**Background**
Small fabrication shops and site crews cut steel plate with a hand torch, then grind the wavy edge. They need a portable oxy-fuel cutting carriage: a motor-driven machine with one torch and a hand grip. It runs on a track of its own, or is steered by hand over the plate.

**Goals**
- Cut steel plate of 6 to 25 mm.
- Travel both ways at a steady speed, set steplessly from 150 to 900 mm/min.
- Cut 1.4 m on one length of track; lengths can be joined.
- Set the cut line from 30 to 140 mm from the track's edge and run unattended.
- Tilt the torch 40° away from the track and 30° toward it, with the tip still able to reach the plate.
- Release the drive so that the carriage can be pushed. It stays released, and takes up again within 5 mm.

**Constraints**
- Mass: at most 10 kg with one track length.
- Supply: 220 V single phase with earth, 45 W.
- Gas: acetylene at 0.3 bar and oxygen at 3 bar, through M16 x 1.5 inlets with 60° cones, the fuel one left-handed. Hose is ISO 3821, 6.3 x 13.3 mm. The gas manifold must hold 6 bar.
- Strength: 200 N pressed down on the grip, and 100 N sideways on the drive release.
- Surroundings: sparks, slag, grit and radiant heat from the cut.
- Volume: 400 a year.
- Works cost: at most €650, with little money for tooling.

## Design

**What the cut asks of a light machine**

Cutting puts no force on the torch. The drive has only to roll the carriage and drag its hoses, for which I allow 12 N. At 900 mm/min that is 0.2 W, so power is easy. The hard parts are steady speed, wheel grip and balance with a torch hanging off one side, all within 10 kg.

**One line from worm to grip**

The gearhead and motor are 115 mm long together. Laid across, they would overhang a 108 mm track before any coupling or gear was added. I put them lengthwise, in line with a worm above the axle, with the grip behind. The line rises 12° toward the hand.

A 4,200 rpm motor, a 19:1 planetary gearhead and a 36-tooth worm wheel give 684:1. On a 54 mm tread that is 4,200 / 684 × π × 54 = 1,042 mm/min. At 12 N the axle needs 0.32 N m. With about 40% efficiency the motor gives 0.0012 N m, under 2% of its rated 0.068 N m. Speed therefore hardly changes with load, and I leave out feedback.

The wheels should slip at about 20 N, an estimate still to be tested. That protects the gears. It also makes weight over the axle useful, so the gear case is grey iron. Aluminium would take about a kilogram off the wheels. Iron also keeps the worm's bearing seats true beside the flame, behind a 1.2 mm steel shield with an air gap.

**Letting go of the drive**

A worm can't be pushed backward, so the bronze wheel idles on the axle and a keyed steel sleeve locks it by 30 face teeth. At wheel slip the axle carries 20 N × 27 mm = 0.54 N m, or 42 N at the teeth's mean radius of 12.75 mm. Their 30° flanks push apart with 42 × tan 30° = 24 N. A 22 N spring would let them part; this one gives 30 N. The teeth drop in every 12°, which is 5.7 mm of travel, so at most 2.8 mm either way.

Half a turn of an upright rod draws the sleeve back 2.3 mm by an eccentric; the teeth clear after 1.4 mm. The eccentric ends past its dead centre against a pin, so the drive stays released.

**Track and third foot**

The track is 3 mm aluminium sheet, 1,800 mm long, with a tab at one end and a notch at the other. Two rows of 35 mm holes take out 0.6 kg. They leave strips for the treads and a solid 19 mm strip for the 8 mm rear roller. Wheel flanges hang 2 mm over the edges.

Left alone, the carriage would drive off the track with its torch lit. A steel post 28 mm high therefore stands at each end. One meets the worm's bearing cap, the other the castor, and the wheels slip. A sunk screw from below holds each post, which comes off where lengths are joined.

A fixed rear roller would track well but couldn't be steered. I use a castor whose wing screw seats on one of two flats, for straight ahead or astern. Backed off 1.5 turns, the screw frees the swivel yet stays in the stem's groove.

**Reach and counterweight**

The torch hangs from a 16 mm steel bar with rack teeth, which slides 140 mm. Its tip stands 24 to 164 mm from the track's edge.

A weight on the bar's far end moves inward as the torch moves out. With the cut line at 140 mm its centre stands only 84 mm past the middle of the track. To balance about 1.2 kg of torch gear at 194 mm it would need 2.8 kg, and the machine would pass 11 kg.

It has only to keep the machine from tipping, though. With no weight that could happen beyond a cut line of about 124 mm, an estimate. From there to 140 mm the torch gear, bar and hoses, about 1.8 kg, add 1.8 × 9.81 × 0.016 = 0.28 N m. A steel weight of 0.8 kg, 134 mm from the near wheel's tread, holds against them with 0.8 × 9.81 × 0.134 = 1.05 N m. With the torch run right out it is still 0.86 N m against 0.71 N m. One screw in the bar's end holds the weight.

**Height follows the bevel**

The bevel axis is 85 mm above the tip. At 45° the tip rises by 85 × (1 − cos 45°) = 25 mm. Upright, it stands 8.6 mm above the plate at the lift's zero, so the lift must go down 33.5 mm; it has 35 mm. The lift is a second round rack with the same pinion and bush as the cross feed, which saves cost. Screw-drawn slits hold both settings. A stop pin in an arc slot limits the bevel to 45° and 35°.

**Two gases, one flame**

One brass block carries both inlets and three needle valves: fuel, preheat oxygen and cutting oxygen. Three hoses arch to the torch, where three tubes run down inside a silver-brazed barrel. Fuel threads between block and torch are left-handed too.

The bought nozzle does the mixing. Its six 0.4 mm oxygen jets total 0.75 mm² and fire into six 1 mm bores totalling 4.7 mm², which should keep oxygen from backing up into the fuel; this is to be tested.

**Mains inside a hand grip**

A 45 VA transformer weighs most of a kilogram and won't fit a neck 38 mm wide. Instead, a board in the grip rectifies the mains and chops it to 12 to 110 V for the motor. Everything on it is live, so nylon pillars clamp it to two bosses in the grip, and the speed control has a nylon case and shaft. Earth has its own screw and the longest of the three mains leads. The direction switch cuts both motor leads at its centre position. Motor leads run through the hollow grip into the barrel.

**Sand, wax and bar at 400 a year**

A die for a housing costs some €20,000, or €50 on each of the first year's machines. The gear case, motor housing and grip are therefore sand cast and machined only where they fit something. The smaller brass shapes (bar holder, lift housing, torch clamp, valve block) are investment cast, as is the aluminium grip cover. Round pieces are turned, the case cover and castor fork milled, and sheet pieces laser cut. Motor, gearhead, coupling, bearings, nozzle, switch and plug are bought.

**Assembly and service**

The worm goes in from the front. The geared motor slides in from the rear on a turned flange, held by two screws reached from outside. The axle goes in from the torch side and the clutch rod from above; then gasket, cover, shield and road wheels go on. Two long bolts draw grip and motor housing onto the case. Castor, bar, lift, valve block and torch follow; the bar's weight goes on once the bar is through its holder. The grip's side cover opens the electrics. To reach a hose nut, the torch is turned in its slackened clamp.

**Check against the brief**

- Plate of 6 to 25 mm: to be tested.
- Speed: met by calculation, about 114 to 1,042 mm/min. Steadiness is to be tested, as is the board.
- Track: met, with 1,515 mm of travel between its two removable stops, and joining ends.
- Cut line: met for reach, 24 to 164 mm. Running unattended isn't met yet, as nothing shuts off the oxygen at a stop. Balance is met by calculation, with the bar's weight; without it the carriage could tip over beyond about 124 mm with its torch lit. That figure is an estimate, so before release a tipping test with the torch run right out must prove the weight. The mass limit leaves at most 0.3 kg to add to it.
- Bevel: met with the torch run out, 45° out and 35° in. Near the inner stop, a tilt brings the tip to the road wheel or the hoses to the clutch rod. Tilted 40° outward, the cut line lies 55 mm further out, so it can't come closer to the track than 24 + 55 = 79 mm; tilted 30° inward, it ends at about 122 mm. Whether bevels must cover the whole 30 to 140 mm is still to be asked of the buyer; if so, pivot and bar travel must change.
- Tip to plate: met. An upright tip can be wound into the plate, so the operator must watch it.
- Drive release: met, about 3 mm with the play in key and gears.
- Mass: not yet shown. Calculation gives 9.7 kg of the 10 kg, with track, its stops and the bar's weight, but sand castings can use up that 3%; to be weighed, and the casting walls thinned if it is over.
- Supply: met in travel. At its full rating the motor would take 110 V × 0.4 A = 44 W plus the board's losses, but travel needs under 2% of its rated torque.
- Gas inlets: met. At 6 bar an M10 valve thread carries 47 N, and the 3 mm wall round it sees 0.6 × 10 / (2 × 3) = 1 MPa, where cast brass yields near 100 MPa. Strength is met; tightness is to be tested.
- 200 N on the grip: met for strength. At the handle's end it acts 157 mm behind the rear joint; those 31 N m put at most 670 N on an M5 bolt, whose proof load in class 8.8 is 8.2 kN. The castor's 6 mm spigot sees about 200 MPa, in steel that yields at 750 MPa or more. Pressed more than about 50 mm behind its flange, the grip lifts the driving wheels. That is unsolved: the castor must stand further back, unless the buyer rules out leaning on the handle during a cut.
- 100 N on the release: met; about 350 MPa at the rod's pin hole with the push at the knob's top, in the same hardened and tempered steel as the castor's stem.
- Heat and sparks: shielded; to be tested. The racks have no seals against grit; wipers must be added at the bar holder and lift housing before release.
- Cost: not costed, so the €650 isn't shown; parts, tooling and assembly must be priced before release. Sand castings, the shared pinion and bought drive parts serve it.

Two risks now lie with the user. Nothing shuts off the oxygen if the motor stops or the carriage runs against a track stop, and flashback arrestors must be fitted at the regulators. The first can't stay there, as the carriage is to run unattended: it needs an oxygen shut-off that closes when travel stops, which isn't in the model yet.

design.py (build123d, millimetres) builds the pieces and their assembly, and ends with product, the parts list, where each made piece names the folder of its shop programs. Its other words: bodies: what moves as one, the first standing still; joins: how the copies of a body hold; joints: a tree, each at 0 in the pose drawn; stops: copies that meet at the end of a range; couples: gears, screws, belts and cables; followers: pushed along until they touch; springs: their two ends; cables: drawn only; order: each copy with the way it comes from, and how far; show: about six seconds of the product at work; edge: stands at a table's edge; yearly: how many are made in a year; spec: the ratings, loads, sizes and flows of such a product; drives: what moves each axis; tools: tool points with their payload; unit: two parts of one bought reducer or screw. Part 1 of 4:

FILE: design.py
"""Portable oxy-fuel cutting carriage with a pistol grip, on its perforated rail."""

from bisect import bisect
from dataclasses import dataclass, replace
from functools import cache
from itertools import accumulate
from math import acos, copysign, cos, degrees, pi, radians, sin, tan

from build123d import *


X, Y, Z = Vector(1, 0, 0), Vector(0, 1, 0), Vector(0, 0, 1)
COARSE = {3: 0.5, 4: 0.7, 5: 0.8, 6: 1, 8: 1.25}
DRILL_POINT = 0.3  # height of a 118 degree point, in diameters


@dataclass(frozen=True)
class Drilled:
    """A hole. A pitch taps it, fit reams or bores it, sink is the diameter of its countersink."""

    at: tuple
    along: Vector
    d: float
    depth: float
    through: bool = False
    flat: bool = False
    fit: bool = False
    pitch: float = 0
    beyond: float = 0  # how much deeper the drill goes than the tap or reamer
    sink: float = 0
    cone: float = 90

    @property
    def drill_d(self):
        return self.d - (self.pitch or 0.2 * self.fit)


def tapped(at, along, d, depth, pitch=None, beyond=None, through=False, flat=False):
    pitch = pitch or COARSE[d]
    return Drilled(at, along, d, depth, through, flat, pitch=pitch, beyond=0 if through else beyond or 2 * pitch, sink=d + 0.4)


def reamed(at, along, d, depth, through=False):
    return Drilled(at, along, d, depth, through, fit=True, beyond=0 if through else 1, sink=d + 0.6)


def pinned(at, along, d, depth, through=False):
    """Reamed 0.02 under, so that an m6 dowel is tight."""
    return reamed(at, along, round(d - 0.02, 2), depth, through)


def bored(at, along, d, depth, through=False):
    return Drilled(at, along, d, depth, through, flat=True, fit=True, sink=d + 0.8)


def brazed(at, along, spigot):
    """The seat of a silver-brazed spigot."""
    return replace(reamed(at, along, spigot[0], spigot[1] + 1), beyond=0)


def steps(z, *lengths):
    """(diameter, z, chamfer) corners of a turned outline from (diameter or cone, end[, first chamfer, last chamfer])."""
    corners = []
    for d, end, *edges in lengths:
        first, last = d if isinstance(d, tuple) else (d, d)
        edges = edges or (0, 0)
        if not corners or corners[-1][0] != first:
            corners.append((first, z, edges[0]))
        corners.append((last, end, edges[1]))
        z = end
    return corners


def polar(radius, angle):
    return radius * cos(radians(angle)), radius * sin(radians(angle))


# ---- Rail and stance
RAIL_LENGTH, RAIL_WIDTH, RAIL_THICK, RAIL_START = 1800, 108, 3, -258
RAIL_HOLE, RAIL_PITCH, RAIL_ROW, RAIL_FIRST, RAIL_COUNT = 35, 45, 27, 61, 38
RAIL_NOTCH, RAIL_NOTCH_HALF = 25, 24
TREAD_D, FLANGE_D, WHEEL_Y, WHEEL_WIDTH, WHEEL_HUB = 54, 58, 46, 15, 12.5
AXLE_Z = RAIL_THICK + TREAD_D / 2
TRACK_STOP_AT, TRACK_STOP_D = (36, 1788), 16  # a post near each end of the rail, its full width as high as the axle
TRACK_STOP = steps(0, (TRACK_STOP_D, AXLE_Z - RAIL_THICK + 1, 0.3, 1))
TRACK_STOP_TAP = [tapped((0, 0, 0), Z, 4, 12.5)]
RAIL_STOP_HOLES = [Drilled((x, 0, 0), Z, 4.5, RAIL_THICK, True, sink=9) for x in TRACK_STOP_AT]
TILT = 12  # the body line rises toward the grip
DRAFT = 1.5
PLAY, GRIP, BRAZE_GAP = 0.04, 0.04, 0.1  # running clearance, press interference and room for silver braze, all on the diameter

# ---- Drive, in the body's frame about the middle of the axle
MOTOR_Z, MOTOR_RPM, GEARHEAD_RATIO = 24, 4200, 19
GEARHEAD_X, GEARHEAD_LENGTH, GEARHEAD_PILOT, MOTOR_LENGTH = 56, 43, 25, 72
GEARHEAD_SCREWS = [polar(17.5, a) for a in range(45, 360, 90)]
MOUNT_D, MOUNT_THICK, MOUNT_GRIP, MOUNT_SCREW_R = 46, 8, 3.7, 32  # the flange on the gearhead, by which the motor goes in from the rear
MOUNT = steps(-MOUNT_THICK, (MOUNT_D - PLAY, 0, 0.8, 0.3))
MOUNT_BORE = [reamed((0, 0, 0), -Z, GEARHEAD_PILOT, MOUNT_THICK, True)]
MOUNT_SINKS = [Drilled((x, y, -MOUNT_THICK), Z, 7.5, MOUNT_THICK - MOUNT_GRIP, flat=True) for x, y in GEARHEAD_SCREWS]
MOUNT_HOLES = [Drilled((x, y, -MOUNT_GRIP), Z, 4.5, MOUNT_GRIP, True) for x, y in GEARHEAD_SCREWS]
MOUNT_TAPS = [tapped(side * MOUNT_D / 2 - Z * MOUNT_THICK / 2, -side, 4, 10.8, through=True) for side in (X, Y)]
WORM_MODULE, WORM_TEETH, WORM_ANGLE, WORM_HALF, WHEEL_FACE, BACKLASH = 1, 36, 4.8, 11, 8, 0.1
WORM_LEAD = pi * WORM_MODULE / cos(radians(WORM_ANGLE))
WORM_WHEEL_PD = WORM_TEETH * WORM_LEAD / pi
WORM_PD = 2 * MOTOR_Z - WORM_WHEEL_PD
WORM_OD, WORM_ROOT = WORM_PD + 2 * WORM_MODULE, WORM_PD - 2.5 * WORM_MODULE
WORM_GAP = WORM_LEAD / 2 - 2.5 * WORM_MODULE * tan(radians(20))  # width of the groove's floor; the backlash comes off the wheel's teeth
FRONT_BEARING_X, REAR_BEARING_X, AXLE_BEARING_Y, WORM_END = -37, 22, 34.5, 37
WORM_JOURNAL = 8.01  # m5, for 608 bearings
WORM_SHAFT = steps(FRONT_BEARING_X, (WORM_JOURNAL, FRONT_BEARING_X + 7, 0.5, 0), (11, -19, 0.3, 0.3), (9, -WORM_HALF), (WORM_OD, WORM_HALF, 1, 1),
                   (9, 18), (11, REAR_BEARING_X, 0.3, 0.3), (WORM_JOURNAL, REAR_BEARING_X + 8), (8 - PLAY, WORM_END, 0, 0.5))
SHAFT_FLAT = 3.4  # from the axis of an 8 mm shaft, under a set screw
OLDHAM_D, OLDHAM_LENGTH, OLDHAM_HUB, OLDHAM_TONGUE, OLDHAM_FLOAT = 15, 16, 6, (4, 1.5), 0.1  # tongue: width, height
OLDHAM_TAP = [tapped((0, -OLDHAM_D / 2, OLDHAM_HUB / 2), Y, 3, 3.8, through=True)]
COUPLING_X = WORM_END - OLDHAM_HUB

# ---- Axle and clutch, along the axle toward the near side
FACE_TEETH, FACE_D, FACE_RECESS, FACE_MIDDLE, FACE_HEIGHT = 30, 29, 22, 5.5, 0.7  # 60 degree teeth, so high above their middle plane
FACE_SLOPE = tan(radians(90 / FACE_TEETH)) / tan(radians(30))  # their roots run toward the centre, so that the flanks bear all over
WHEEL_HUB_Y, SLEEVE_FLANGE, SPRING_Y, SLEEVE_END, SPRING_SEAT = -16, 15.1, 17.6, 28.5, 31.5
SPRING_OD, SPRING_WIRE, SPRING_COILS, SPRING_FREE, SPRING_LENGTH = 28, 1.6, 2.5, 35, SPRING_SEAT - SPRING_Y  # 30 N as fitted
AXLE_END, CLIP_Y = WHEEL_Y + WHEEL_HUB - 0.3, WHEEL_HUB_Y - 1.4
AXLE = steps(-AXLE_END, (9.98, -WHEEL_Y, 0.5, 0), (12, -AXLE_BEARING_Y, 0.3, 0), (14 - PLAY, CLIP_Y - 0.05, 0.3, 0), (12, CLIP_Y + 1.3),
             (14 - PLAY, WHEEL_FACE / 2 + 0.1), (16 - 2 * PLAY, SPRING_SEAT, 0.3, 0), (19.9, SPRING_SEAT + 1), (23, 34),
             (16, AXLE_BEARING_Y), (12, WHEEL_Y, 0, 0.3), (9.98, AXLE_END, 0, 0.5))  # seats for 6001 bearings, k5
AXLE_TAPS = [tapped((0, 0, side * AXLE_END), -side * Z, 4, 11) for side in (1, -1)]
AXLE_KEYS = [(18, 12, 5, 5), (52, 8, 3, 3.2), (-52, 8, 3, 3.2)]  # DIN 6885 seats: middle, length, width, floor
WORM_WHEEL = steps(WHEEL_HUB_Y, (22, -WHEEL_FACE / 2, 0.5, 0), (WORM_WHEEL_PD + 2 * WORM_MODULE, WHEEL_FACE / 2), (FACE_D, FACE_MIDDLE + FACE_HEIGHT))
WORM_WHEEL_BORE = [reamed((0, 0, WHEEL_HUB_Y), Z, 14, WHEEL_FACE / 2 - WHEEL_HUB_Y, True),
                   Drilled((0, 0, FACE_MIDDLE + FACE_HEIGHT), -Z, FACE_RECESS, 2.2, flat=True)]
SLEEVE = steps(FACE_MIDDLE - FACE_HEIGHT, (FACE_D, 8.3), (24, SLEEVE_FLANGE), (38, SPRING_Y), (24, SLEEVE_END, 0, 0.5))
SLEEVE_BORE = [reamed((0, 0, SLEEVE_END), -Z, 16, 21.5, True), Drilled((0, 0, FACE_MIDDLE - FACE_HEIGHT), Z, FACE_RECESS, 2.2, flat=True)]
SLEEVE_KEYWAY, WHEEL_KEYWAY = (5.1, 10.3), (3, 6.4)  # width, depth from the axis
ROAD_WHEEL = steps(0, (TREAD_D, RAIL_WIDTH / 2 + 0.4 - WHEEL_Y, 0.5, 0), (FLANGE_D, WHEEL_WIDTH, 0.5, 1))
ROAD_WHEEL_BORE = [Drilled((0, 0, WHEEL_WIDTH), -Z, 16, WHEEL_WIDTH - WHEEL_HUB, flat=True), reamed((0, 0, 0), Z, 10, WHEEL_WIDTH, True)]

# ---- Clutch lever, from the underside of its seat: half a turn of its eccentric draws the sleeve out of the worm wheel
LEVER_X, LEVER_Y, SEAT_Z, LEVER_D, LEVER_KNOB_AT, LEVER_SWING = 16, -14, 52, 7, 61, 180
CAM_D, CAM_THROW, CAM_START, CAM_SPAN = 4, 1.4, 25, (-56, -36.5)  # it starts, and so ends, this many degrees past its dead centre
CAM_CENTRE = polar(CAM_THROW, 90 - CAM_START)
CLUTCH_TRAVEL = CAM_THROW + CAM_D / 2 - LEVER_Y - SLEEVE_FLANGE
SEAL_D, SEAL_SPAN = 5.3, (0.75, 2.25)  # groove for a 5 x 1 O-ring
LEVER_STOP_Z, KNOB_PIN_Z, LEVER_PIN_D = 8, 3.5, 2  # the stop pin and the knob's pin
LEVER = steps(CAM_SPAN[0], (LEVER_D - PLAY, SEAL_SPAN[0]), (SEAL_D, SEAL_SPAN[1]), (LEVER_D - PLAY, LEVER_KNOB_AT, 0, 0.4),
              (5 - PLAY, LEVER_KNOB_AT + 6.5, 0, 0.4))
LEVER_HOLES = [pinned((-LEVER_D / 2, 0, LEVER_STOP_Z), X, LEVER_PIN_D, LEVER_D, True),
               Drilled((-2.5, 0, LEVER_KNOB_AT + KNOB_PIN_Z), X, LEVER_PIN_D + 0.03, 5, True, fit=True)]
LEVER_HUB_D, PADDLE_ROOT, PADDLE_WIDTH, PADDLE_THICK = 11, 11, 20, 5
LEVER_KNOB = steps(0, (LEVER_HUB_D, PADDLE_ROOT + 0.5, 0.8, 0), ((LEVER_HUB_D, PADDLE_WIDTH), 15), (PADDLE_WIDTH, 20, 0, 2))
LEVER_KNOB_BORE = [reamed((0, 0, 0), Z, 5, 7)]
LEVER_KNOB_PIN = [pinned((-LEVER_HUB_D / 2, 0, KNOB_PIN_Z), X, LEVER_PIN_D, LEVER_HUB_D, True)]
SEAT_D, SEAT_FOOT, SEAT_BOSS, SEAT_HEIGHT, SEAT_SPIGOT = 25, 3, 13, 12, (11, 26)  # spigot: diameter and length
SEAT = steps(-SEAT_SPIGOT[1], (SEAT_SPIGOT[0] - PLAY, 0, 0.6, 0), (SEAT_D, SEAT_FOOT, 0, 0.2), (SEAT_BOSS, SEAT_HEIGHT, 0, 0.8))
SEAT_HOLES = [Drilled((0, y, SEAT_FOOT), -Z, 3.4, SEAT_FOOT, True) for y in (-9.5, 9.5)]
SEAT_BORE = [reamed((0, 0, -SEAT_SPIGOT[1]), Z, LEVER_D, SEAT_HEIGHT + SEAT_SPIGOT[1], True)]
SEAT_WINDOW = LEVER_PIN_D + 0.2  # the stop pin swings in it, from one end of its floor to the other

# ---- Cross feed and lift: two round racks with the same pinion
BAR_X, BAR_Z, BAR_D, BAR_FAR, TORCH_Y = -13, 124, 16, 152, -118
FEED_MODULE, FEED_TEETH, PINION_HALF = 0.8, 17, 6
FEED_PITCH, PINION_R, RACK_LINE = pi * FEED_MODULE, FEED_MODULE * FEED_TEETH / 2, BAR_D / 2 - FEED_MODULE
PINION_OFFSET = PINION_R + RACK_LINE
FEED_RANGE, LIFT_RANGE, BEVEL_RANGE = (-100, 40), (-35, 15), (-35, 45)  # the feed sets the tip 24 to 164 from the rail's edge
BOSS_D, BOSS_TOP, BUSH_TOP, KNOB_AT = 24, 19, 22, 22.5
PINION = steps(-PINION_HALF, (2 * (PINION_R + FEED_MODULE), PINION_HALF), (8 - PLAY, 33, 0, 0.5))
BUSH = steps(PINION_HALF, (16 - PLAY, BOSS_TOP, 0.5, 0), (20, BUSH_TOP, 0, 0.5))
BUSH_BORE = [reamed((0, 0, PINION_HALF), Z, 8, BUSH_TOP - PINION_HALF, True)]
KNOB_BORE = [reamed((0, 0, 0), Z, 8, 11.5)]
KNOB_TAP = [tapped((0, 8, 4.5), -Y, 4, 4.6, through=True)]
PINION_FLAT = (KNOB_AT + KNOB_TAP[0].at[2], 6)  # middle and length
LIFT_KNOB = steps(0, (16, 9, 0.5, 0), (40, 18, 1, 1.5))
KNOB_FLUTES, FLUTE_D, FLUTE_CIRCLE, KNOB_RING = 10, 8, 22, (12, 4, 1)  # ring: radius, width, depth
WING_HANDLE = steps(0, (16, 9, 0.5, 0), ((16, 30), 17), (30, 23, 0, 1.5))
WING_THICK, WING_ROOT = 4, 16.5
KEYWAY_WIDTH, KEYWAY_FLOOR, HOLDER_DOG_Y, LIFT_DOG_Z, SOCKET_FLOOR, SOCKET_END, SOCKET_PIN = 3.6, 5.5, 17, -18, 11, 32, 23
CROSS_BAR = steps(TORCH_Y + SOCKET_FLOOR + 0.5, (BAR_D - PLAY, BAR_FAR, 0.5, 1))
CROSS_BAR_GAPS = range(-27, 59)  # tooth gaps, counted from the pinion
CROSS_BAR_KEYWAY = (HOLDER_DOG_Y - FEED_RANGE[1], HOLDER_DOG_Y - FEED_RANGE[0])
PLUMB = Vector(*polar(1, TILT - 90))  # straight up, in the bar's frame
CROSS_BAR_PIN = [reamed(PLUMB * BAR_D / 2 + Z * (TORCH_Y + SOCKET_PIN), -PLUMB, 4, BAR_D, True)]
CROSS_BAR_TAP = [tapped((0, 0, BAR_FAR), -Z, 6, 14)]
BAR_WEIGHT_LAP, BAR_WEIGHT_GRIP, BAR_WEIGHT_LENGTH = 20, 8, 55  # how far it goes over the bar, and what its screw clamps
BAR_WEIGHT = steps(0, (50, BAR_WEIGHT_LENGTH, 1, 1.5))
BAR_WEIGHT_BORE = [bored((0, 0, 0), Z, BAR_D, BAR_WEIGHT_LAP)]
BAR_WEIGHT_HOLES = [Drilled((0, 0, BAR_WEIGHT_LENGTH), -Z, 11, BAR_WEIGHT_LENGTH - BAR_WEIGHT_LAP - BAR_WEIGHT_GRIP, flat=True),
                    Drilled((0, 0, BAR_WEIGHT_LAP + BAR_WEIGHT_GRIP), -Z, 6.6, BAR_WEIGHT_GRIP, True)]
HOLDER_D, HOLDER_HALF, HOLDER_FOOT, HOLDER_EAR, EAR_HALF, SLIT = 26, 23, 20, 21, 6, 1.5
HOLDER_SCREWS = (6, 17)  # the ear is on the far half, which leaves the fingers room at the clutch lever
HOLDER_BORE = [reamed((0, -HOLDER_HALF, 0), Y, BAR_D, 2 * HOLDER_HALF, True)]
HOLDER_CAVITY = [bored((-PINION_OFFSET, 0, BOSS_TOP), -Z, 16, BOSS_TOP + 7), Drilled((-PINION_OFFSET, 0, -7), -Z, 11, 7, flat=True),
                 Drilled((-PINION_OFFSET, 0, -14), -Z, 6.6, 6, True)]
HOLDER_EAR_HOLES = [Drilled((16.5, y, EAR_HALF), -Z, 4.5, EAR_HALF - SLIT / 2) for y in HOLDER_SCREWS]
HOLDER_TAPS = [tapped((16.5, y, -SLIT / 2), -Z, 4, EAR_HALF - SLIT / 2, through=True) for y in HOLDER_SCREWS]
HOLDER_DOG = [tapped((0, HOLDER_DOG_Y, HOLDER_D / 2), -Z, 5, 5.5, through=True)]
HOLDER_BUSH_TAP = [tapped((-PINION_OFFSET, BOSS_D / 2, 14.5), -Y, 3, 4.4, through=True)]
POST_DOWEL = 8.5
HOLDER_DOWEL = [pinned((-PINION_OFFSET - POST_DOWEL, 0, -HOLDER_FOOT), Z, 3, 4.5)]
LIFT_D, LIFT_BOTTOM, LIFT_TOP, LIFT_EAR, LIFT_SLIT = 25, -24, 26, (-18, 20), (-12, 30.5, 36)  # slit: centre and size of the saw
CROSS_SLIT_Z, CROSS_SLIT_END = 13, 6  # a cut under the ear frees the ring that squeezes the rack
LIFT_BORE = [reamed((0, 0, LIFT_TOP), -Z, BAR_D, LIFT_TOP - LIFT_BOTTOM, True)]
LIFT_CAVITY = [bored((-PINION_OFFSET, -BOSS_TOP, 0), Y, 16, BOSS_TOP + 7)]
LIFT_SOCKET = [bored((0, SOCKET_END, 0), -Y, BAR_D, SOCKET_END - SOCKET_FLOOR)]
LIFT_EAR_HOLES = [Drilled((LIFT_EAR[0], -EAR_HALF, LIFT_EAR[1]), Y, 4.5, EAR_HALF - SLIT / 2),
                  tapped((LIFT_EAR[0], SLIT / 2, LIFT_EAR[1]), Y, 4, EAR_HALF - SLIT / 2, through=True)]
LIFT_DOG = [tapped((0, LIFT_D / 2, LIFT_DOG_Z), -Y, 5, 5, through=True)]
LIFT_BUSH_TAP = [tapped((-PINION_OFFSET, -14.5, -(BOSS_D - 1) / 2), Z, 3, 3.9, through=True)]
LIFT_PIN = [pinned((0, SOCKET_PIN, BOSS_D / 2), -Z, 4, BOSS_D, True)]

# ---- Bevel pivot, about the point where the rack's axis meets it
PIVOT_D, PIVOT_DROP, PIVOT_FLAT, PIVOT_FRONT, PIVOT_FACE, TORCH_OFFSET = 27, 55, 11.5, -22, 9.5, 32.5
RACK_SHOULDER, RACK_PIN_Z = PIVOT_FLAT - PIVOT_DROP, 8.2
LIFT_RACK = steps(RACK_SHOULDER - 6.3, (10 + GRIP, RACK_SHOULDER, 0.4, 0), (BAR_D - PLAY, 79, 0.3, 1))
LIFT_RACK_GAPS = range(-9, 30)
LIFT_RACK_KEYWAY = (LIFT_DOG_Z - LIFT_RANGE[1], LIFT_DOG_Z - LIFT_RANGE[0])
LIFT_RACK_PIN = [reamed((5 + GRIP / 2, 0, RACK_PIN_Z - PIVOT_DROP), -X, 2.6, 10 + GRIP, True)]
PIVOT_BODY = steps(PIVOT_FRONT, (PIVOT_D, PIVOT_FACE, 3, 0.3))
PIVOT_BORE = [reamed((0, 0, PIVOT_FACE), -Z, 8, PIVOT_FACE - PIVOT_FRONT, True)]
PIVOT_SOCKET = [Drilled((PIVOT_D / 2, 0, 0), -X, 16.5, PIVOT_D / 2 - PIVOT_FLAT, flat=True), bored((PIVOT_FLAT, 0, 0), -X, 10, 6.6)]
PIVOT_PIN = [replace(pinned((RACK_PIN_Z, 0, PIVOT_FACE), -Z, 2.5, 19), beyond=0)]
INDEX_LENGTH = 6  # the line that the bevel is read by
STOP_R, STOP_SLOT, STOP_ARC = 7.5, (3.4, 3.5), (179 - BEVEL_RANGE[0], 181 - BEVEL_RANGE[1])  # the arc slot that ends the bevel
PIVOT_STUD = steps(PIVOT_FRONT - 12, (6, PIVOT_FRONT - 0.5, 0.7, 0), (4.6, PIVOT_FRONT + 1.5), (8 - PLAY, PIVOT_FACE, 0.3, 0),
                   (4.6, PIVOT_FACE + 2), (6, PIVOT_FACE + 9, 0, 0.7))
COLLAR_D, COLLAR_THICK, CLAMP_BOSS_D = 30, 4, 22
COLLAR_SEAT_D = CLAMP_BOSS_D + GRIP / 2
COLLAR = steps(0, (COLLAR_D, COLLAR_THICK, 0.2, 0.2))
COLLAR_BORE = [reamed((0, 0, COLLAR_THICK), -Z, CLAMP_BOSS_D, COLLAR_THICK, True)]
TICK_DEPTH = 0.25
COLLAR_SIDES = (20, -20)  # each half of the scale is engraved from one side
COLLAR_TICKS = [(-a, 3.5 if a % 15 == 0 else 2, COLLAR_SIDES[a > 0]) for a in range(BEVEL_RANGE[0], BEVEL_RANGE[1] + 1, 5)]  # on the rim: angle, length, side
TORCH_D, CLAMP_D, CLAMP_HALF, CLAMP_EAR, CLAMP_FACE = 27, 35, 12, 24, PIVOT_FACE - TORCH_OFFSET
CLAMP_BORE = [bored((0, 0, CLAMP_HALF), -Z, TORCH_D, 2 * CLAMP_HALF, True)]
CLAMP_FACE_HOLES = [tapped((CLAMP_FACE, 0, 0), X, 6, 10, through=True), pinned((CLAMP_FACE, 0, -STOP_R), X, 3, 5.5)]
CLAMP_EAR_HOLES = [Drilled((CLAMP_EAR, -EAR_HALF, 0), Y, 5.5, EAR_HALF - SLIT / 2),
                   tapped((CLAMP_EAR, SLIT / 2, 0), Y, 5, EAR_HALF - SLIT / 2, through=True)]

# ---- Torch, from the mouth of its 30 degree three-cone tip seat
TORCH_LENGTH, TORCH_DROP, TIP_LENGTH, TIP_SEAT_D, SEAT_TAPER = 74, 37, 48, 15, 2 * tan(radians(15))


def seat_d(z):
    return TIP_SEAT_D - SEAT_TAPER * z


def slanted(top, end, d):
    """A passage that is drilled from one point to another."""
    return Drilled(Vector(top), (Vector(end) - Vector(top)).normalized(), d, (Vector(end) - Vector(top)).length)


# Three tubes lead from the body's unions to the head, inside the barrel.
UNION_CIRCLE, PASSAGE_CIRCLE, UNION_ANGLES = 12.5, 9.5, (250, 130, 10)  # fuel, preheat oxygen, cutting oxygen; a 14 spanner swings 39 degrees
TORCH_TOP_D, UNION_SPIGOT, INLET_SPIGOT = 38, (10, 6), (12, 8)  # spigots: diameter, length
TORCH_BORE, TORCH_SPAN, HEAD_TOP, BODY_FOOT = 24, (13, 54), 22, 50  # the barrel's bore and ends, and the faces that the tubes go into
TUBE_D, TUBE_WALL, TUBE_LAP = 5, 0.75, 4
TUBE_LENGTH = BODY_FOOT - HEAD_TOP + 2 * TUBE_LAP
TUBES = [polar(radius, angle) for radius, angle in zip((8, 8, 0), UNION_ANGLES)]
TORCH_BODY = steps(BODY_FOOT, (TORCH_BORE - BRAZE_GAP, TORCH_SPAN[1], 0.4, 0), ((TORCH_D - PLAY, TORCH_TOP_D), 63), (TORCH_TOP_D, TORCH_LENGTH, 0, 0.5))
TORCH_BARREL = steps(TORCH_SPAN[0], (TORCH_D - PLAY, TORCH_SPAN[1], 0.5, 0))
TORCH_HEAD = steps(0, (20, 2.5, 0.3, 0), (22, 10, 0.9, 0), (20, TORCH_SPAN[0]), (TORCH_BORE - BRAZE_GAP, HEAD_TOP, 0.4, 0.2))
TORCH_SEAT = [(seat_d(0), 0, 0), (seat_d(14), 14, 0)]
TORCH_PORTS = [brazed((*polar(UNION_CIRCLE, a), TORCH_LENGTH), -Z, UNION_SPIGOT) for a in UNION_ANGLES]
BODY_SOCKETS, HEAD_SOCKETS = ([brazed((*tube, z), along, (TUBE_D + BRAZE_GAP, TUBE_LAP - 0.5)) for tube in TUBES] for z, along in ((BODY_FOOT, Z), (HEAD_TOP, -Z)))
TORCH_PASSAGES = [slanted((*polar(PASSAGE_CIRCLE, a), TORCH_LENGTH - 7), (*tube, BODY_FOOT + TUBE_LAP + 1), 3.5) for a, tube in zip(UNION_ANGLES, TUBES)]
HEAD_PASSAGES = [slanted((*tube, HEAD_TOP - TUBE_LAP), (*polar(radius, a), z), d)
                 for a, tube, (radius, z, d) in zip(UNION_ANGLES, TUBES, [(8, 4.5, 2), (5.9, 7.9, 2.5), (0, 13, 3)])]
HEAD_PASSAGES.append(slanted((*polar(5.9, UNION_ANGLES[0]), 2.5), (*TUBES[0], 4.6), 2))  # from the seat's mouth into the fuel passage
# The bought nozzle mixes the gases. Six 0.4 jets, 0.75 mm2 and the narrowest section of the preheat path, fire the oxygen across the fuel groove
# into six bores of 1, 4.7 mm2, so the groove stays under the acetylene's pressure with the preheat valve wide open.
FUEL_GROOVE, OXYGEN_GROOVE, GROOVE_D, FLAME_CIRCLE = (2, 4.5), (7, 9.5), 5.6, 3.2
TIP = steps(-TIP_LENGTH, ((9, 12), -26), (12, -4), (18.5, -0.8, 0.3, 0.3), ((seat_d(-0.8), seat_d(FUEL_GROOVE[0])), FUEL_GROOVE[0]),
            (GROOVE_D, FUEL_GROOVE[1]), ((seat_d(FUEL_GROOVE[1]), seat_d(OXYGEN_GROOVE[0])), OXYGEN_GROOVE[0]),
            (GROOVE_D, OXYGEN_GROOVE[1]), ((seat_d(OXYGEN_GROOVE[1]), seat_d(12)), 12))
TIP_BORE = [Drilled((0, 0, 12), -Z, 2.5, 45), Drilled((0, 0, -TIP_LENGTH), Z, 1.6, 16, True)]
OXYGEN_JETS = [Drilled((*polar(FLAME_CIRCLE, a), FUEL_GROOVE[1]), Z, 0.4, OXYGEN_GROOVE[0] - FUEL_GROOVE[1], True) for a in range(0, 360, 60)]
FLAME_PORTS = [Drilled((*polar(FLAME_CIRCLE, a), -TIP_LENGTH), Z, 1, TIP_LENGTH + FUEL_GROOVE[0], True) for a in range(0, 360, 60)]
TIP_NUT_HEX, TIP_NUT_SPAN = 24, (-6.5, 9.5)
TIP_NUT_BORE = [tapped((0, 0, 9.5), -Z, 22, 10.5, 1.5, 3, flat=True), Drilled((0, 0, -6.5), Z, 13, 2.5, True, sink=13.6)]

# ---- Gear case, cover and shield, in the body's frame
CASE_FRONT, CASE_REAR, CASE_TOP, CASE_NEAR, CASE_FAR, CASE_FLOOR, HUB_END = -40, 96, 53, -34, 38, 33, 45.5
CAP_X, POST_X, POST_TOP, VALVE_X, VALVE_POST_TOP = CASE_FRONT - 1, BAR_X - PINION_OFFSET, BAR_Z - HOLDER_FOOT, 72, 88
BARREL_D, BARREL_BORE, BARREL_LENGTH, SPIGOT_D, SPIGOT, SPIGOT_PLAY, CASE_MOUTH = 62, 53, 86, 57, 2.5, 0.12, 47
CASE_OUTLINE = [(CASE_FRONT, CASE_TOP, 3), (CASE_FRONT, -2, 10), (-9, -25, 25), (82, -20, 8), (CASE_REAR + 3, -10), (CASE_REAR + 3, CASE_TOP)]
MOUNT_WALL = (46, 57.5)
CASE_ROOMS = [[(-29, 47, 4), (-29, -3.8, 6), (-7.4, -20.6, 20.5), (22, -18.6, 4), (22, 47, 4)],
              [(31, 47, 4), (31, -17.5, 4), (MOUNT_WALL[0], -16.5, 4), (MOUNT_WALL[0], 47, 4)],
              [(MOUNT_WALL[1], 48, 3), (MOUNT_WALL[1], -16, 4), (87, -12, 4), (87, 48, 3)]]  # worm, coupling and gearhead
RELIEF_D, RELIEF_END = 41, 7  # milled round the worm wheel and the sleeve, so that no cast wall comes near them
TIE_BOLTS = [polar(32.5, a) for a in (210, 30)]
CAP_SCREWS = [polar(17.5, a) for a in range(45, 360, 90)]
COVER_SCREWS = [(-33, 45.5), (-33, 3), (26.5, 45.5), (26.5, -15.5), (90.5, 45.5), (90.5, -5)]
COVER_DOWELS = [(-34.5, 33), (91, 30)]
SHIELD_SCREWS, RADIUS_BAR = [(2, 42), (80, 23)], (46, 33)
GASKET, COVER_THICK, SHIELD_THICK, SHIELD_GAP, COVER_HUB_D, SHIELD_CUT_R = 0.5, 5, 1.2, 0.8, 40, 32
LOCK_WASHER = 0.9  # under the shield's screws, pressed flat
COVER_IN = CASE_NEAR - GASKET
COVER_OUT = COVER_IN - COVER_THICK
COVER_OUTLINE = [(-39, 52, 3), (-39, -1.5, 9), (-8.7, -24, 24), (81.8, -19, 7), (CASE_REAR, -10.7, 2), (CASE_REAR, 52, 2)]
SHIELD_OUTLINE = [(-24, 50.5, 3), (-24, 0), (0, -20), (81, -18, 6), (94.5, -10, 3), (94.5, 50.5, 3)]


def axle_seat(side, mouth, end_float=0):
    """H7 seat for a 6001 bearing, with the felt ring's recess behind it."""
    return [bored((0, side * mouth, 0), side * Y, 28, AXLE_BEARING_Y + 8 + end_float - mouth),
            Drilled((0, side * (AXLE_BEARING_Y + 8), 0), side * Y, 20, 2, flat=True),
            Drilled((0, side * (HUB_END - 1), 0), side * Y, 13, 1, True)]


CASE_AXLE_SEAT, COVER_AXLE_SEAT = axle_seat(1, CASE_FLOOR, 0.2), axle_seat(-1, -COVER_IN)
CASE_SIDE_HOLES = [tapped((x, CASE_NEAR, z), Y, 4, 10) for x, z in COVER_SCREWS] + [reamed((x, CASE_NEAR, z), Y, 3.03, 6) for x, z in COVER_DOWELS]
CASE_WORM_SEATS = [bored((CAP_X, 0, MOTOR_Z), X, 22, 12, True), replace(bored((REAR_BEARING_X, 0, MOTOR_Z), X, 22, 7), sink=0),
                   Drilled((REAR_BEARING_X + 7, 0, MOTOR_Z), X, 18, 5, True, flat=True)]  # H7 for 608 bearings
CASE_CAP_TAPS = [tapped((CAP_X, y, MOTOR_Z + z), X, 5, 12, through=True) for y, z in CAP_SCREWS]
MOUNT_X = GEARHEAD_X - MOUNT_THICK
CASE_MOTOR_SEATS = [bored((CASE_REAR, 0, MOTOR_Z), -X, SPIGOT_D, SPIGOT + 0.5), Drilled((CASE_REAR, 0, MOTOR_Z), -X, CASE_MOUTH, CASE_REAR - MOUNT_WALL[1], flat=True),
                    replace(bored((MOUNT_WALL[1], 0, MOTOR_Z), -X, MOUNT_D, MOUNT_WALL[1] - MOUNT_X), sink=0),
                    Drilled((MOUNT_X, 0, MOTOR_Z), -X, MOUNT_D - 4, 4, True, flat=True)]


def mount_screw_hole(side, skin):
    """A counterbored hole that points at the motor's flange, from the case's skin so far off the motor's axis."""
    centre = Vector(MOUNT_X + MOUNT_THICK / 2, 0, MOTOR_Z)
    return [Drilled(centre + side * skin, -side, 7.5, skin - MOUNT_SCREW_R, flat=True), Drilled(centre + side * MOUNT_SCREW_R, -side, 4.5, 9.5, True)]


CASE_MOUNT_HOLES = [mount_screw_hole(-Z, 46), mount_screw_hole(Y, CASE_FAR)]  # underside and far side
CASE_TIE_TAPS = [tapped((CASE_REAR, y, MOTOR_Z + z), -X, 5, 9, through=True) for y, z in TIE_BOLTS]
CASE_POST_HOLES = [tapped((POST_X, 0, POST_TOP), -Z, 6, 16), replace(reamed((POST_X - POST_DOWEL, 0, POST_TOP), -Z, 3.1, 7), beyond=0),
                   reamed((VALVE_X, 0, VALVE_POST_TOP), -Z, 12, 23)]
SEAT_PAD = [Drilled((LEVER_X, LEVER_Y, CASE_TOP), -Z, SEAT_D + 1, CASE_TOP - SEAT_Z, flat=True)]
CASE_LEVER_HOLES = [reamed((LEVER_X, LEVER_Y, SEAT_Z), -Z, SEAT_SPIGOT[0], SEAT_SPIGOT[1] + 1, True)]
CASE_LEVER_HOLES += [tapped((LEVER_X, LEVER_Y + hole.at[1], SEAT_Z), -Z, 3, 5, through=True) for hole in SEAT_HOLES]
CASE_STAND_TAP = [tapped((VALVE_X + 14, 0, 76), -X, 5, 8.6, through=True)]
COVER_HOLES = [Drilled((x, COVER_OUT, z), Y, 4.5, COVER_THICK, True, sink=9) for x, z in COVER_SCREWS]
COVER_DOWEL_HOLES = [pinned((x, COVER_IN, z), -Y, 3, COVER_THICK, True) for x, z in COVER_DOWELS]  # tight here, since grey iron would crack
COVER_TAPS = [tapped((x, COVER_OUT, z), Y, d, COVER_THICK, through=True) for (x, z), d in zip([*SHIELD_SCREWS, RADIUS_BAR], (4, 4, 6))]
CAP = steps(-4, (45, 0, 1, 0.3), (22 - PLAY, FRONT_BEARING_X - CAP_X - 0.15, 0, 0.4))
CAP_RECESS = [Drilled((0, 0, CAP[-1][1]), -Z, 17, 2, flat=True)]
CAP_HOLES = [Drilled((x, y, -4), Z, 5.5, 4, True) for x, y in CAP_SCREWS]

# ---- Motor housing, from its front face on the motor's axis, and castor
BODY = Pos(0, 0, AXLE_Z) * Rot(0, -TILT, 0)
BARREL = BODY * Pos(CASE_REAR, 0, MOTOR_Z)
CASTOR_X, CASTOR_TOP, TRAIL, ROLLER_D, ROLLER_WIDTH, LOCK_Z = 150, 29, 15, 20, 8, 18
CASTOR = Pos(CASTOR_X, 0, CASTOR_TOP)
CASTOR_BOSS = Plane(BARREL.inverse() * CASTOR)
CASTOR_BORE = [reamed(CASTOR_BOSS.origin, CASTOR_BOSS.z_dir, 8, 32, True)]
CASTOR_TAP = [tapped(CASTOR_BOSS.from_local_coords((18, 0, LOCK_Z)), -CASTOR_BOSS.x_dir, 5, 15, through=True)]
BARREL_RECESS = [bored((BARREL_LENGTH, 0, 0), -X, SPIGOT_D, SPIGOT + 0.5)]
BARREL_TIE_HOLES = [Drilled((0, y, z), X, 6, BARREL_LENGTH, True) for y, z in TIE_BOLTS]
LUG_LENGTH, LUG_RISE, BARREL_SCREW_X = 6, 2.5, 11  # the tie bolts' ribs widen to lugs against the gear case
BARREL_SCREW_FACE = [Drilled((BARREL_SCREW_X, 0, BARREL_D / 2), -Z, 9, 0.4, flat=True)]
BARREL_TAP = [tapped((BARREL_SCREW_X, 0, BARREL_D / 2 - 0.4), -Z, 4, 4.3, through=True)]
PLATE_X, PLATE_LENGTH, PLATE_THICK, PLATE_MIDDLE, PLATE_ARC = 21, 55, 0.5, 35, 64
PLATE_WAY = Vector(0, *polar(1, 90 + PLATE_MIDDLE))
PLATE_RIVETS = (3.5, PLATE_LENGTH - 3.5)
BARREL_RIVET_HOLES = [Drilled(X * (PLATE_X + x) + PLATE_WAY * BARREL_D / 2, -PLATE_WAY, 2, 4.6, True) for x in PLATE_RIVETS]
ROLLER_Z = RAIL_THICK + ROLLER_D / 2 - CASTOR_TOP
FORK_OUTLINE = [(-9, -1, 2), (-9, -13, 6), (8, -22, 8), (22, -22, 6), (22, -10, 6), (12, -1, 5)]
FORK_HALF, FORK_GAP, FORK_CROWN, FORK_THROAT = 9, ROLLER_WIDTH + 0.4, -9, 6.3
FORK_STEM_HOLE = [reamed((0, 0, -1), -Z, 6, 8, True)]
FORK_PIN_HOLE = [pinned((TRAIL, -FORK_HALF, ROLLER_Z), Y, 5, 2 * FORK_HALF, True)]
STEM_GROOVE, STEM_FLAT, STEM_PIN_Z, LOCK_TURNS = 5.4, 2.2, -5, 1.5  # the lock screw seats on a flat, straight ahead or astern
STEM = steps(-8.5, (6.03, -1, 0.4, 0), (15, 0), (8 - PLAY, LOCK_Z - STEM_GROOVE / 2), (6, LOCK_Z + STEM_GROOVE / 2), (8 - PLAY, 26, 0, 0.5))
STEM_PIN_HOLE = [Drilled((0, -3.1, STEM_PIN_Z), Y, 2.52, 6.2, True, fit=True)]  # it keeps the flats square to the roller
FORK_STEM_PIN = [pinned((0, -FORK_HALF, STEM_PIN_Z), Y, 2.5, 2 * FORK_HALF, True)]
ROLLER = steps(-ROLLER_WIDTH / 2, (ROLLER_D, ROLLER_WIDTH / 2, 1, 1))
ROLLER_BORE = [reamed((0, 0, ROLLER_WIDTH / 2), -Z, 5.1, ROLLER_WIDTH, True)]

# ---- Grip, from its flange on the motor's axis
GRIP_FLANGE, GRIP_HALF, GRIP_TOP, GRIP_BOTTOM, GRIP_WALL, GRIP_SHOULDER, GRIP_RAKE = 5, 19, 19, -17, 4, 107, 22
BLOCK_END, BLOCK_HALF, BOLT_SEAT_Y = 31, 23, 23.5
RAKE_DOWN, RAKE_OUT = Vector(*polar(1, GRIP_RAKE - 90)), Vector(*polar(1, GRIP_RAKE))


def on_rake(down, inward=0):
    """A point of the side view, measured from the shoulder along the grip's back."""
    point = Vector(GRIP_SHOULDER, GRIP_TOP) + RAKE_DOWN * down - RAKE_OUT * inward
    return point.X, point.Y


# Sections through neck and handle: a point of the top or back, one of the underside or front, the half width, and how full it is (2: an ellipse).
GRIP_ROWS = [
    *[((x, GRIP_TOP), (x, GRIP_BOTTOM), GRIP_HALF, 6) for x in (12, 28, 44, 58, 70)],
    ((82, GRIP_TOP), (79, -16.5), GRIP_HALF, 6), ((91, GRIP_TOP), (86, -15.5), GRIP_HALF, 6), ((97, GRIP_TOP), (91, -14.8), GRIP_HALF, 6),
    ((101.5, 18.8), (94, -14.5), GRIP_HALF, 6), ((105.5, 17.5), (96.5, -14.5), GRIP_HALF, 6), (on_rake(5, 0.2), (98.5, -14.8), GRIP_HALF, 6),
    (on_rake(10), (100.5, -15.3), GRIP_HALF, 5.5), (on_rake(17), (102.5, -16.3), GRIP_HALF, 5), (on_rake(25), (104.5, -18), GRIP_HALF, 4.2),
    *[(on_rake(down, back), on_rake(down + lean, front), half, full) for down, lean, back, front, half, full in [
        (34, 4.5, -0.7, 16.5, 18.5, 3.4), (44, 2, -1.8, 16, 18, 2.9), (55, 0, -3, 15.5, 18, 2.6), (67, 0, -4, 15, 18, 2.5),
        (78, 0, -4.5, 15, 18, 2.5), (87, 0, -4.5, 15, 18, 2.5), (92, 0, -4.1, 14.6, 17.3, 2.5), (96, 0, -2.8, 13.3, 15.3, 2.5),
        (98.8, 0, -0.6, 11.1, 11.8, 2.4), (100.4, 0, 2, 8.5, 7, 2.2), (101, 0, 4.2, 6.3, 2.5, 2)]],
]
GRIP_ROOM = [(20, 15), (20, -13), (72, -13, 40), (*on_rake(27, 10.5), 4), (97.3, 15, 2.5)]
WINDOW_X, LID_X, LID_Y, LID_END, LID_FOOT, LID_GAP = 33, 31, 15.5, 4.5, 41.5, 0.5  # the cover ends so far inside the back, and so far down it
GRIP_WINDOW = [(WINDOW_X, 15, 2.5), (WINDOW_X, -13, 2.5), *GRIP_ROOM[2:]]
LID_STEP = [(LID_X, 30), (LID_X, on_rake(LID_FOOT, LID_END)[1]), (*on_rake(LID_FOOT, LID_END), 4.5), on_rake(-15, LID_END)]
LID_SEAT_Y = 18  # the spot faces for its screws
BOARD_X, BOARD_Z, BOARD_LENGTH, BOARD_WIDTH, BOARD_THICK, PILLAR = 33.6, -9.3, 62, 23, 1.6, 22
BOARD_Y = LID_Y - PILLAR - BOARD_THICK
BOARD_HOLE, CONNECTOR_PITCH, DIAL_PITCH = 3.2, 5, 2.5
# Mains, motor and potentiometer: place, poles and pitch
CONNECTORS = {"J1": (57.5, 6.5, 2, CONNECTOR_PITCH), "J2": (16.3, 6.5, 2, CONNECTOR_PITCH), "J3": (4, 7.9, 3, DIAL_PITCH)}
BOARD_HOLES = [(4, -19), (55, -19)]  # from the board's upper front corner
PILLARS = [(BOARD_X + x, BOARD_Z + BOARD_WIDTH + z) for x, z in BOARD_HOLES]
EARTH, LID_SCREW = (99.8, -4.5), on_rake(33, 9.8)
DIAL_X, DIAL_PAD, TOGGLE_X, TOGGLE_Y = 24, 20, 62, 5
GRIP_SIDE_TAPS = [tapped((x, BOARD_Y, z), -Y, 3, 6.5) for x, z in [*PILLARS, EARTH]] + [tapped((LID_SCREW[0], LID_Y, LID_SCREW[1]), -Y, 3, 8)]
LID_SEATS = [Drilled((x, GRIP_HALF + 1, z), -Y, 6.5, GRIP_HALF + 1 - LID_SEAT_Y, flat=True) for x, z in [*PILLARS, LID_SCREW]]
LID_HOLES = [Drilled((x, LID_SEAT_Y, z), -Y, 3.4, LID_SEAT_Y - LID_Y, True) for x, z in [*PILLARS, LID_SCREW]]
GRIP_TIE_HOLES = [Drilled((0, y, z), X, 5.5, GRIP_FLANGE, True) for y, z in TIE_BOLTS]
GRIP_DIAL_HOLE = [Drilled((DIAL_X, 0, DIAL_PAD), -Z, 7.2, 5.2, True)]
TOGGLE_THROW, TOGGLE_SLOTS = 14, [(16, GRIP_BOTTOM + 0.8), (6.2, GRIP_BOTTOM + GRIP_WALL)]  # width and floor: the nut's face, the way for the bush
SWITCH_PLATE = TOGGLE_SLOTS[0][1] - GRIP_BOTTOM
BLOCK_TOP, GRIP_SCREW = 19.5, (11, -12)
GRIP_SCREW_FACE = [Drilled((*GRIP_SCREW, BLOCK_TOP), -Z, 6.5, 0.6, flat=True)]
GRIP_TOP_TAP = [tapped((*GRIP_SCREW, BLOCK_TOP - 0.6), -Z, 3, 4.2, through=True)]
INLET_DOWN, INLET_FACE, INLET_SCREW, INLET_FLANGE = 14, (20, 0.8), 13, (33, 19, 2)  # GX16 flange socket; its face: width, depth
INLET_AT, INLET_WAY = Vector(on_rake(INLET_DOWN, INLET_FACE[1])[0], 0, on_rake(INLET_DOWN, INLET_FACE[1])[1]), -Vector(RAKE_OUT.X, 0, RAKE_OUT.Y)
GRIP_SOCKET_HOLE = [Drilled(INLET_AT, INLET_WAY, 16.25, 10.5, True, sink=16.8)]
GRIP_SOCKET_TAPS = [tapped(INLET_AT + Y * side * INLET_SCREW, INLET_WAY, 3, 7) for side in (-1, 1)]
DIAL = steps(0, (29, 4, 0.3, 0.8))
DIAL_BORE = [Drilled((0, 0, 4), -Z, 16, 2.5, flat=True), Drilled((0, 0, 1.5), -Z, 7.2, 1.5, True)]
DIAL_TICKS = [(a, 10.5, 15) for a in range(-135, 136, 30)]
SPEED_KNOB = steps(0, (17, 9, 0.4, 1.2))
SPEED_POINTER = [(0, 3, 8.5)]
SPEED_KNOB_BORE = [Drilled((0, 0, 0), Z, 6.05, 7.2, flat=True, sink=6.7)]
SPEED_KNOB_TAP = [tapped((0, 8.5, 3.5), -Y, 3, 6, through=True)]
KNOB_FLAT = 1.5  # from the axis of the potentiometer's shaft and of each needle, under the knob's screw

# ---- Valve block, from the middle of its stand
# Two outlet columns stand side by side, each on the seat of a valve whose barrel leans away from the other; from each barrel a leg leads to an inlet.
# The oxygen leg carries the upright preheat valve, and a bridge joins that to the third outlet.
STAND_THICK, BLOCK_SWING, GAS_Z, VALVE_ANGLE, VALVE_FACE = 7, -10, 11, 30, 20  # its turn on the post; the height of barrels and legs
COLUMN_D, VALVE_BARREL_D, LEG_D, INLET_BOSS, PLUG_BOSS_D, FOOT_BOSS_D, WEB = 17.5, 17, 12, (19, 11), 11, 10, 8  # inlet boss: diameter, length
OUTLET_X, OUTLET_Y, OUTLET_Z, LEG_X, INLET_Y = 11, -7, 24, 17.5, 35
PREHEAT_Y, PREHEAT_X, PREHEAT_Z, PREHEAT_VALVE_Z, BRIDGE_Z, PLUG_X = 17, -5, 27, 30, 18.5, -24
OUTLETS = [(-OUTLET_X, OUTLET_Y, OUTLET_Z), (PREHEAT_X, PREHEAT_Y, PREHEAT_Z), (OUTLET_X, OUTLET_Y, OUTLET_Z)]  # fuel, preheat oxygen, cutting oxygen
VALVE_BARRELS = [(Vector(side * OUTLET_X, OUTLET_Y, GAS_Z), Vector(*polar(1, 90 - side * (90 - VALVE_ANGLE)))) for side in (-1, 1)]  # root, way
STAND = steps(-22, (12 - PLAY, 0, 0.6, 0), (38, STAND_THICK, 0.5, 0.3))
STAND_HOLES = [Drilled((0, y, 0), Z, 4.5, STAND_THICK, True, sink=9.4) for y in (-13, 13)]
BLOCK_FOOT_TAPS = [tapped(hole.at, Z, 4, 8.5) for hole in STAND_HOLES]
CHAMBER, ORIFICE, VALVE_LIFT, NEEDLE_PITCH, CUTTING_REACH = 14, 3.5, 3, 0.75, 7
SEAT_DEPTH = CHAMBER + DRILL_POINT * (9 - ORIFICE)
VALVE_PORTS = [tapped(root + out * VALVE_FACE, -out, 10, 8.5, 1, CHAMBER - 8.5) for root, out in VALVE_BARRELS]
VALVE_PORTS.insert(1, tapped((LEG_X, PREHEAT_Y, PREHEAT_VALVE_Z), -Z, 10, 8.5, 1, CHAMBER - 8.5))
OUTLET_PORTS = [brazed(outlet, -Z, UNION_SPIGOT) for outlet in OUTLETS]
INLET_PORTS = [brazed((side * LEG_X, INLET_Y, GAS_Z), -Y, INLET_SPIGOT) for side in (-1, 1)]  # fuel, oxygen
PLUG_PORTS = [tapped((PLUG_X, PREHEAT_Y, BRIDGE_Z), X, 6, 7.5, beyond=LEG_X - PLUG_X - 9.5)]  # through the bridge, from the preheat valve to its outlet


def onward(port, start, d, depth):
    """A passage that goes on from the floor of a port."""
    return Drilled(Vector(port.at) + port.along * start, port.along, d, depth)


ORIFICES = [onward(port, CHAMBER, ORIFICE, depth) for port, depth in zip(VALVE_PORTS, (VALVE_FACE - CHAMBER, 4.5, VALVE_FACE - CHAMBER))]
GALLERIES = [onward(port, port.depth, 4, INLET_Y - port.depth + 1) for port in INLET_PORTS]  # along each leg, into the valve's chamber
UPTAKES = [onward(port, port.depth, 4, OUTLET_Z - port.depth - GAS_Z) for port in OUTLET_PORTS[::2]]  # from behind each seat up to its outlet
BONNET_TOP, GLAND_SPAN, GLAND_HEX, VALVE_KNOB_AT = 12.5, (4.6, 14), 12, 17.5
GLAND_BORE = [tapped((0, 0, GLAND_SPAN[0]), Z, 10, 6.3, 1, 1.6, flat=True), Drilled((0, 0, GLAND_SPAN[1]), -Z, 4.2, 1.5, True)]
VALVE_KNOB = steps(0, (17, 8, 0.6, 1.2))
VALVE_KNOB_BORE = [reamed((0, 0, 0), Z, 4, 8, True)]
VALVE_KNOB_TAP = [tapped((0, 8.5, 3.8), -Y, 3, 7.2, through=True)]
NEEDLE_FLAT = (VALVE_KNOB_AT + VALVE_KNOB_TAP[0].at[2], 4)  # middle and length: its shoulders keep the knob on


def corners_d(across_flats):
    return across_flats / cos(pi / 6)


def hexagon(across_flats, end):
    """A length of hexagon bar in a turned outline, its corners chamfered."""
    edge = (corners_d(across_flats) - across_flats) / 2
    return corners_d(across_flats), end, edge, edge


def bonnet_outline(across_flats, reach):
    neck = [(16, reach - 5)] if reach else []
    return steps(-7, (10, -1.6, 0.6, 0), (8.6, 0), *neck, hexagon(across_flats, reach + 4), (8.6, reach + 5.6), (10, reach + 9.3, 0, 0.6),
                 (8.6, reach + BONNET_TOP))


def bonnet_bore(reach):
    top = reach + BONNET_TOP
    return [tapped((0, 0, -7), Z, 6, 9.5, NEEDLE_PITCH, flat=True), Drilled((0, 0, top), -Z, 6.4, 2, flat=True),  # groove for a 4 x 1.5 O-ring
            Drilled((0, 0, top - 2), -Z, 4.1, top - 6, True)]


def needle_outline(reach):
    """A 60 degree point, drawn open by VALVE_LIFT with its collar on the bonnet's back seat."""
    line, rise = VALVE_LIFT - SEAT_DEPTH, 0.5 / tan(radians(30))
    return steps(line - (ORIFICE - 1.5) * rise, ((1.5, 4.8), line + (4.8 - ORIFICE) * rise), (4.8, -7.5), (6, 1, 0.5, 0.5), (4.9, 4),
                 (4 - PLAY / 2, reach + VALVE_KNOB_AT + 8, 0, 0.15))

@dataclass(frozen=True)
class Fitting:
    """A hose union with a 60 degree cone seat: its thread, brazed spigot, hexagons and heights."""

    thread: float
    pitch: float
    spigot: float
    spigot_length: float
    flats: float
    nut_flats: float
    top: float
    cone: float

    @property
    def lip(self):
        return self.top + 3.2 * self.pitch + 0.3

    @property
    def union(self):
        return steps(-self.spigot_length, (self.spigot - BRAZE_GAP, 0, 0.5, 0), hexagon(self.flats, 4),
                     (self.thread - 1.5 * self.pitch, 4 + 1.6 * self.pitch), (self.thread, self.top, 0, 0.65 * self.pitch))

    @property
    def union_bore(self):
        return [Drilled((0, 0, self.top), -Z, 4, self.top + self.spigot_length, True, sink=self.cone, cone=60)]

    @property
    def tail(self):
        rise = 0.5 / tan(radians(30))
        return steps(self.top - (self.cone - 5.4) * rise, ((5.4, self.cone + 1), self.top + rise), (self.thread - self.pitch - 0.4, self.lip),
                     (7 + GRIP, self.lip + 5), (6, self.lip + 8), ((7, 6), self.lip + 11), (6, self.lip + 13), ((7, 5.6), self.lip + 17))

    @property
    def tail_bore(self):
        return [Drilled((0, 0, self.lip + 17), -Z, 4, self.lip + 17 - self.tail[0][1], True)]

    @property
    def nut_span(self):
        return 4.4 + 1.6 * self.pitch, self.lip + 1.6

    @property
    def nut_bore(self):
        mouth, back = self.nut_span
        return [tapped((0, 0, mouth), Z, self.thread, self.lip - mouth - 1.6 * self.pitch, self.pitch, 1.6 * self.pitch, flat=True),
                Drilled((0, 0, back), -Z, 7.3, back - self.lip, True)]


TORCH_FITTING = Fitting(12, 1, *UNION_SPIGOT, 14, 14, 11.5, 8)  # M12 x 1 between block and torch, the fuel's two left-handed
INLET_FITTING = Fitting(16, 1.5, *INLET_SPIGOT, 17, 19, 14, 11)  # M16 x 1.5 gas inlets, the fuel one left-handed
HOSE_D, FERRULE_GAP = 13.3, 2.5  # ISO 3821 welding hose 6.3 x 13.3, which swells to 13.7 over the barbs
FERRULE = steps(0, (15.5, 15, 0.8, 0))
FERRULE_BORE = [Drilled((0, 0, 15), -Z, 14, 12.5, flat=True, sink=14.8), reamed((0, 0, 0), Z, 7, 2.5, True)]

# Outside threads: diameter, pitch, from, to
STUD_THREADS = [(6, 1, PIVOT_FRONT - 12, PIVOT_FRONT - 0.5), (6, 1, PIVOT_FACE + 9, PIVOT_FACE + 2)]
TORCH_THREADS = [(22, 1.5, 2.5, 10)]
NEEDLE_THREADS = [(6, NEEDLE_PITCH, -7.5, 1)]


def bonnet_threads(reach):
    return [(10, 1, -7, -1.6), (10, 1, reach + 9.3, reach + 5.6)]


def union_threads(size):
    return [(size.thread, size.pitch, size.top, 4 + 1.6 * size.pitch)]


# ---- Sketches and features that the pieces share
def outline(corners):
    """A polygon; a third number rounds that corner."""
    with BuildSketch() as sketch:
        Polygon(*[corner[:2] for corner in corners], align=None)
        for x, y, *radius in corners:
            if radius:
                fillet(sketch.vertices().sort_by_distance((x, y, 0))[0], radius[0])
    return sketch.sketch


def half_section(corners):
    """The half section of a turned outline, in the XZ plane."""
    with BuildSketch(Plane.XZ) as sketch:
        Polygon((0, corners[0][1]), *[(d / 2, z) for d, z, _ in corners], (0, corners[-1][1]), align=None)
        for d, z, edge in corners:
            if edge:
                chamfer(sketch.vertices().sort_by_distance((d / 2, z, 0))[0], edge)
    return sketch.sketch


def side_plane(y):
    """The side view at y; it faces the viewer."""
    return Plane.XZ.offset(-y)


def rod(at, along, d, length, mode=Mode.ADD):
    """Adds a round boss, or takes one away."""
    with BuildSketch(Plane(at, z_dir=along)) as sketch:
        Circle(d / 2)
    extrude(sketch.sketch, length, mode=mode)


def slab(low, high, mode=Mode.ADD):
    """Adds a box between two corners, or takes one away."""
    with Locations(low):
        Box(*(Vector(high) - Vector(low)), align=Align.MIN, mode=mode)


def hex_prism(across_flats, low, high, mode=Mode.ADD):
    with BuildSketch(Plane.XY.offset(low)) as sketch:
        RegularPolygon(across_flats / 2, 6, major_radius=False)
    extrude(sketch.sketch, high - low, mode=mode)


def drill(*groups):
    """Cuts holes with their countersinks and drill points; threads at the major diameter."""
    cutters = []
    for hole in (hole for group in groups for hole in group):
        r, floor = hole.d / 2, hole.depth + hole.beyond
        mouth = [(hole.sink / 2, 0), (r, (hole.sink / 2 - r) / tan(radians(hole.cone / 2)))] if hole.sink else [(r, 0)]
        pilot = [(hole.drill_d / 2, hole.depth), (hole.drill_d / 2, floor)] if hole.beyond else []
        point = 0 if hole.flat or hole.through else DRILL_POINT * hole.drill_d
        section = Plane.XZ * outline([(0, 0), *mouth, (r, hole.depth), *pilot, (0, floor + point)])
        cutters.append(Plane(hole.at, z_dir=hole.along).location * revolve(section, Axis.Z, mode=Mode.PRIVATE))
    add(cutters, mode=Mode.SUBTRACT)


def drafted(sketch, near, far):
    """Extrudes a side view both ways from the parting at y = 0, with draft."""
    extrude(Plane.XZ * sketch, near, taper=DRAFT)
    extrude(Plane.XZ * sketch, -far, taper=DRAFT)


def gear_section(module, teeth, helix=0):
    """Involute teeth of 20 degrees, with a tooth on +x."""
    pitch_r = module * teeth / 2 / cos(radians(helix))
    base_r, root_r, tip_r = pitch_r * cos(radians(20)), pitch_r - 1.25 * module, pitch_r + module

    def half_tooth(r):
        roll = acos(min(base_r / r, 1))
        return degrees(pi / 2 / teeth - BACKLASH / 4 / pitch_r + tan(radians(20)) - radians(20) - tan(roll) + roll)

    flank = (base_r, (base_r + tip_r) / 2, tip_r)
    root = half_tooth(base_r)
    with BuildLine() as tooth:
        for side in (-1, 1):
            Line(polar(root_r, side * root), polar(base_r, side * root))
            ThreePointArc(*[polar(r, side * half_tooth(r)) for r in flank])
        ThreePointArc(*[polar(tip_r, side * half_tooth(tip_r)) for side in (-1, 0, 1)])
        Line(polar(root_r, root), polar(root_r, 360 / teeth - root))
    return Face(Wire([edge.rotate(Axis.Z, 360 * n / teeth) for n in range(teeth) for edge in tooth.edges()]))


def cut_rack(gaps, keyway, side):
    """Rack teeth on the -x side of a bar along z, and a closed keyway on its +y or -y side."""
    floor = FEED_PITCH / 4 + BACKLASH / 4 - 1.25 * FEED_MODULE * tan(radians(20))
    mouth, root = floor + 2.5 * FEED_MODULE * tan(radians(20)), 1.25 * FEED_MODULE - RACK_LINE
    with BuildSketch(Plane.XZ) as teeth:
        with Locations([(root, gap * FEED_PITCH) for gap in gaps]):
            Polygon((0, -floor), (0, floor), (-2.5 * FEED_MODULE, mouth), (-2.5 * FEED_MODULE, -mouth), align=None)
    extrude(teeth.sketch, BAR_D / 2, both=True, mode=Mode.SUBTRACT)
    with BuildSketch(Plane((0, side * KEYWAY_FLOOR, sum(keyway) / 2), x_dir=Z, z_dir=side * Y)) as slot:
        SlotCenterToCenter(keyway[1] - keyway[0], KEYWAY_WIDTH)
    extrude(slot.sketch, 4, mode=Mode.SUBTRACT)


def engrave(ticks, z):
    """Radial vee ticks in the face at z."""
    for angle, start, end in ticks:
        with BuildSketch(Plane((*polar(start, angle), z), x_dir=Z, z_dir=(*polar(1, angle), 0))) as vee:
            Polygon((-TICK_DEPTH, 0), (0, -TICK_DEPTH), (0, TICK_DEPTH), align=None)
        extrude(vee.sketch, end - start, mode=Mode.SUBTRACT)


def face_gaps(side):
    """Both ends of each root between the clutch teeth; side 1 is the worm wheel, -1 the sleeve."""
    angles = [(n + (side < 0) / 2) * 360 / FACE_TEETH for n in range(FACE_TEETH)]
    return [[Vector(*polar(r, a), FACE_MIDDLE - side * FACE_SLOPE * r) for r in (FACE_RECESS / 2 - 1.2, FACE_D / 2 + 1.2)] for a in angles]


def cut_face_teeth(side):
    depth = 2.5
    vee = outline([(0, 0), (depth, -depth * tan(radians(30))), (depth, depth * tan(radians(30)))])
    for inner, outer in face_gaps(side):
        root = outer - inner
        extrude(Plane(inner, x_dir=side * Z, z_dir=(root.X, root.Y, 0)) * vee, root.length, dir=root, mode=Mode.SUBTRACT)
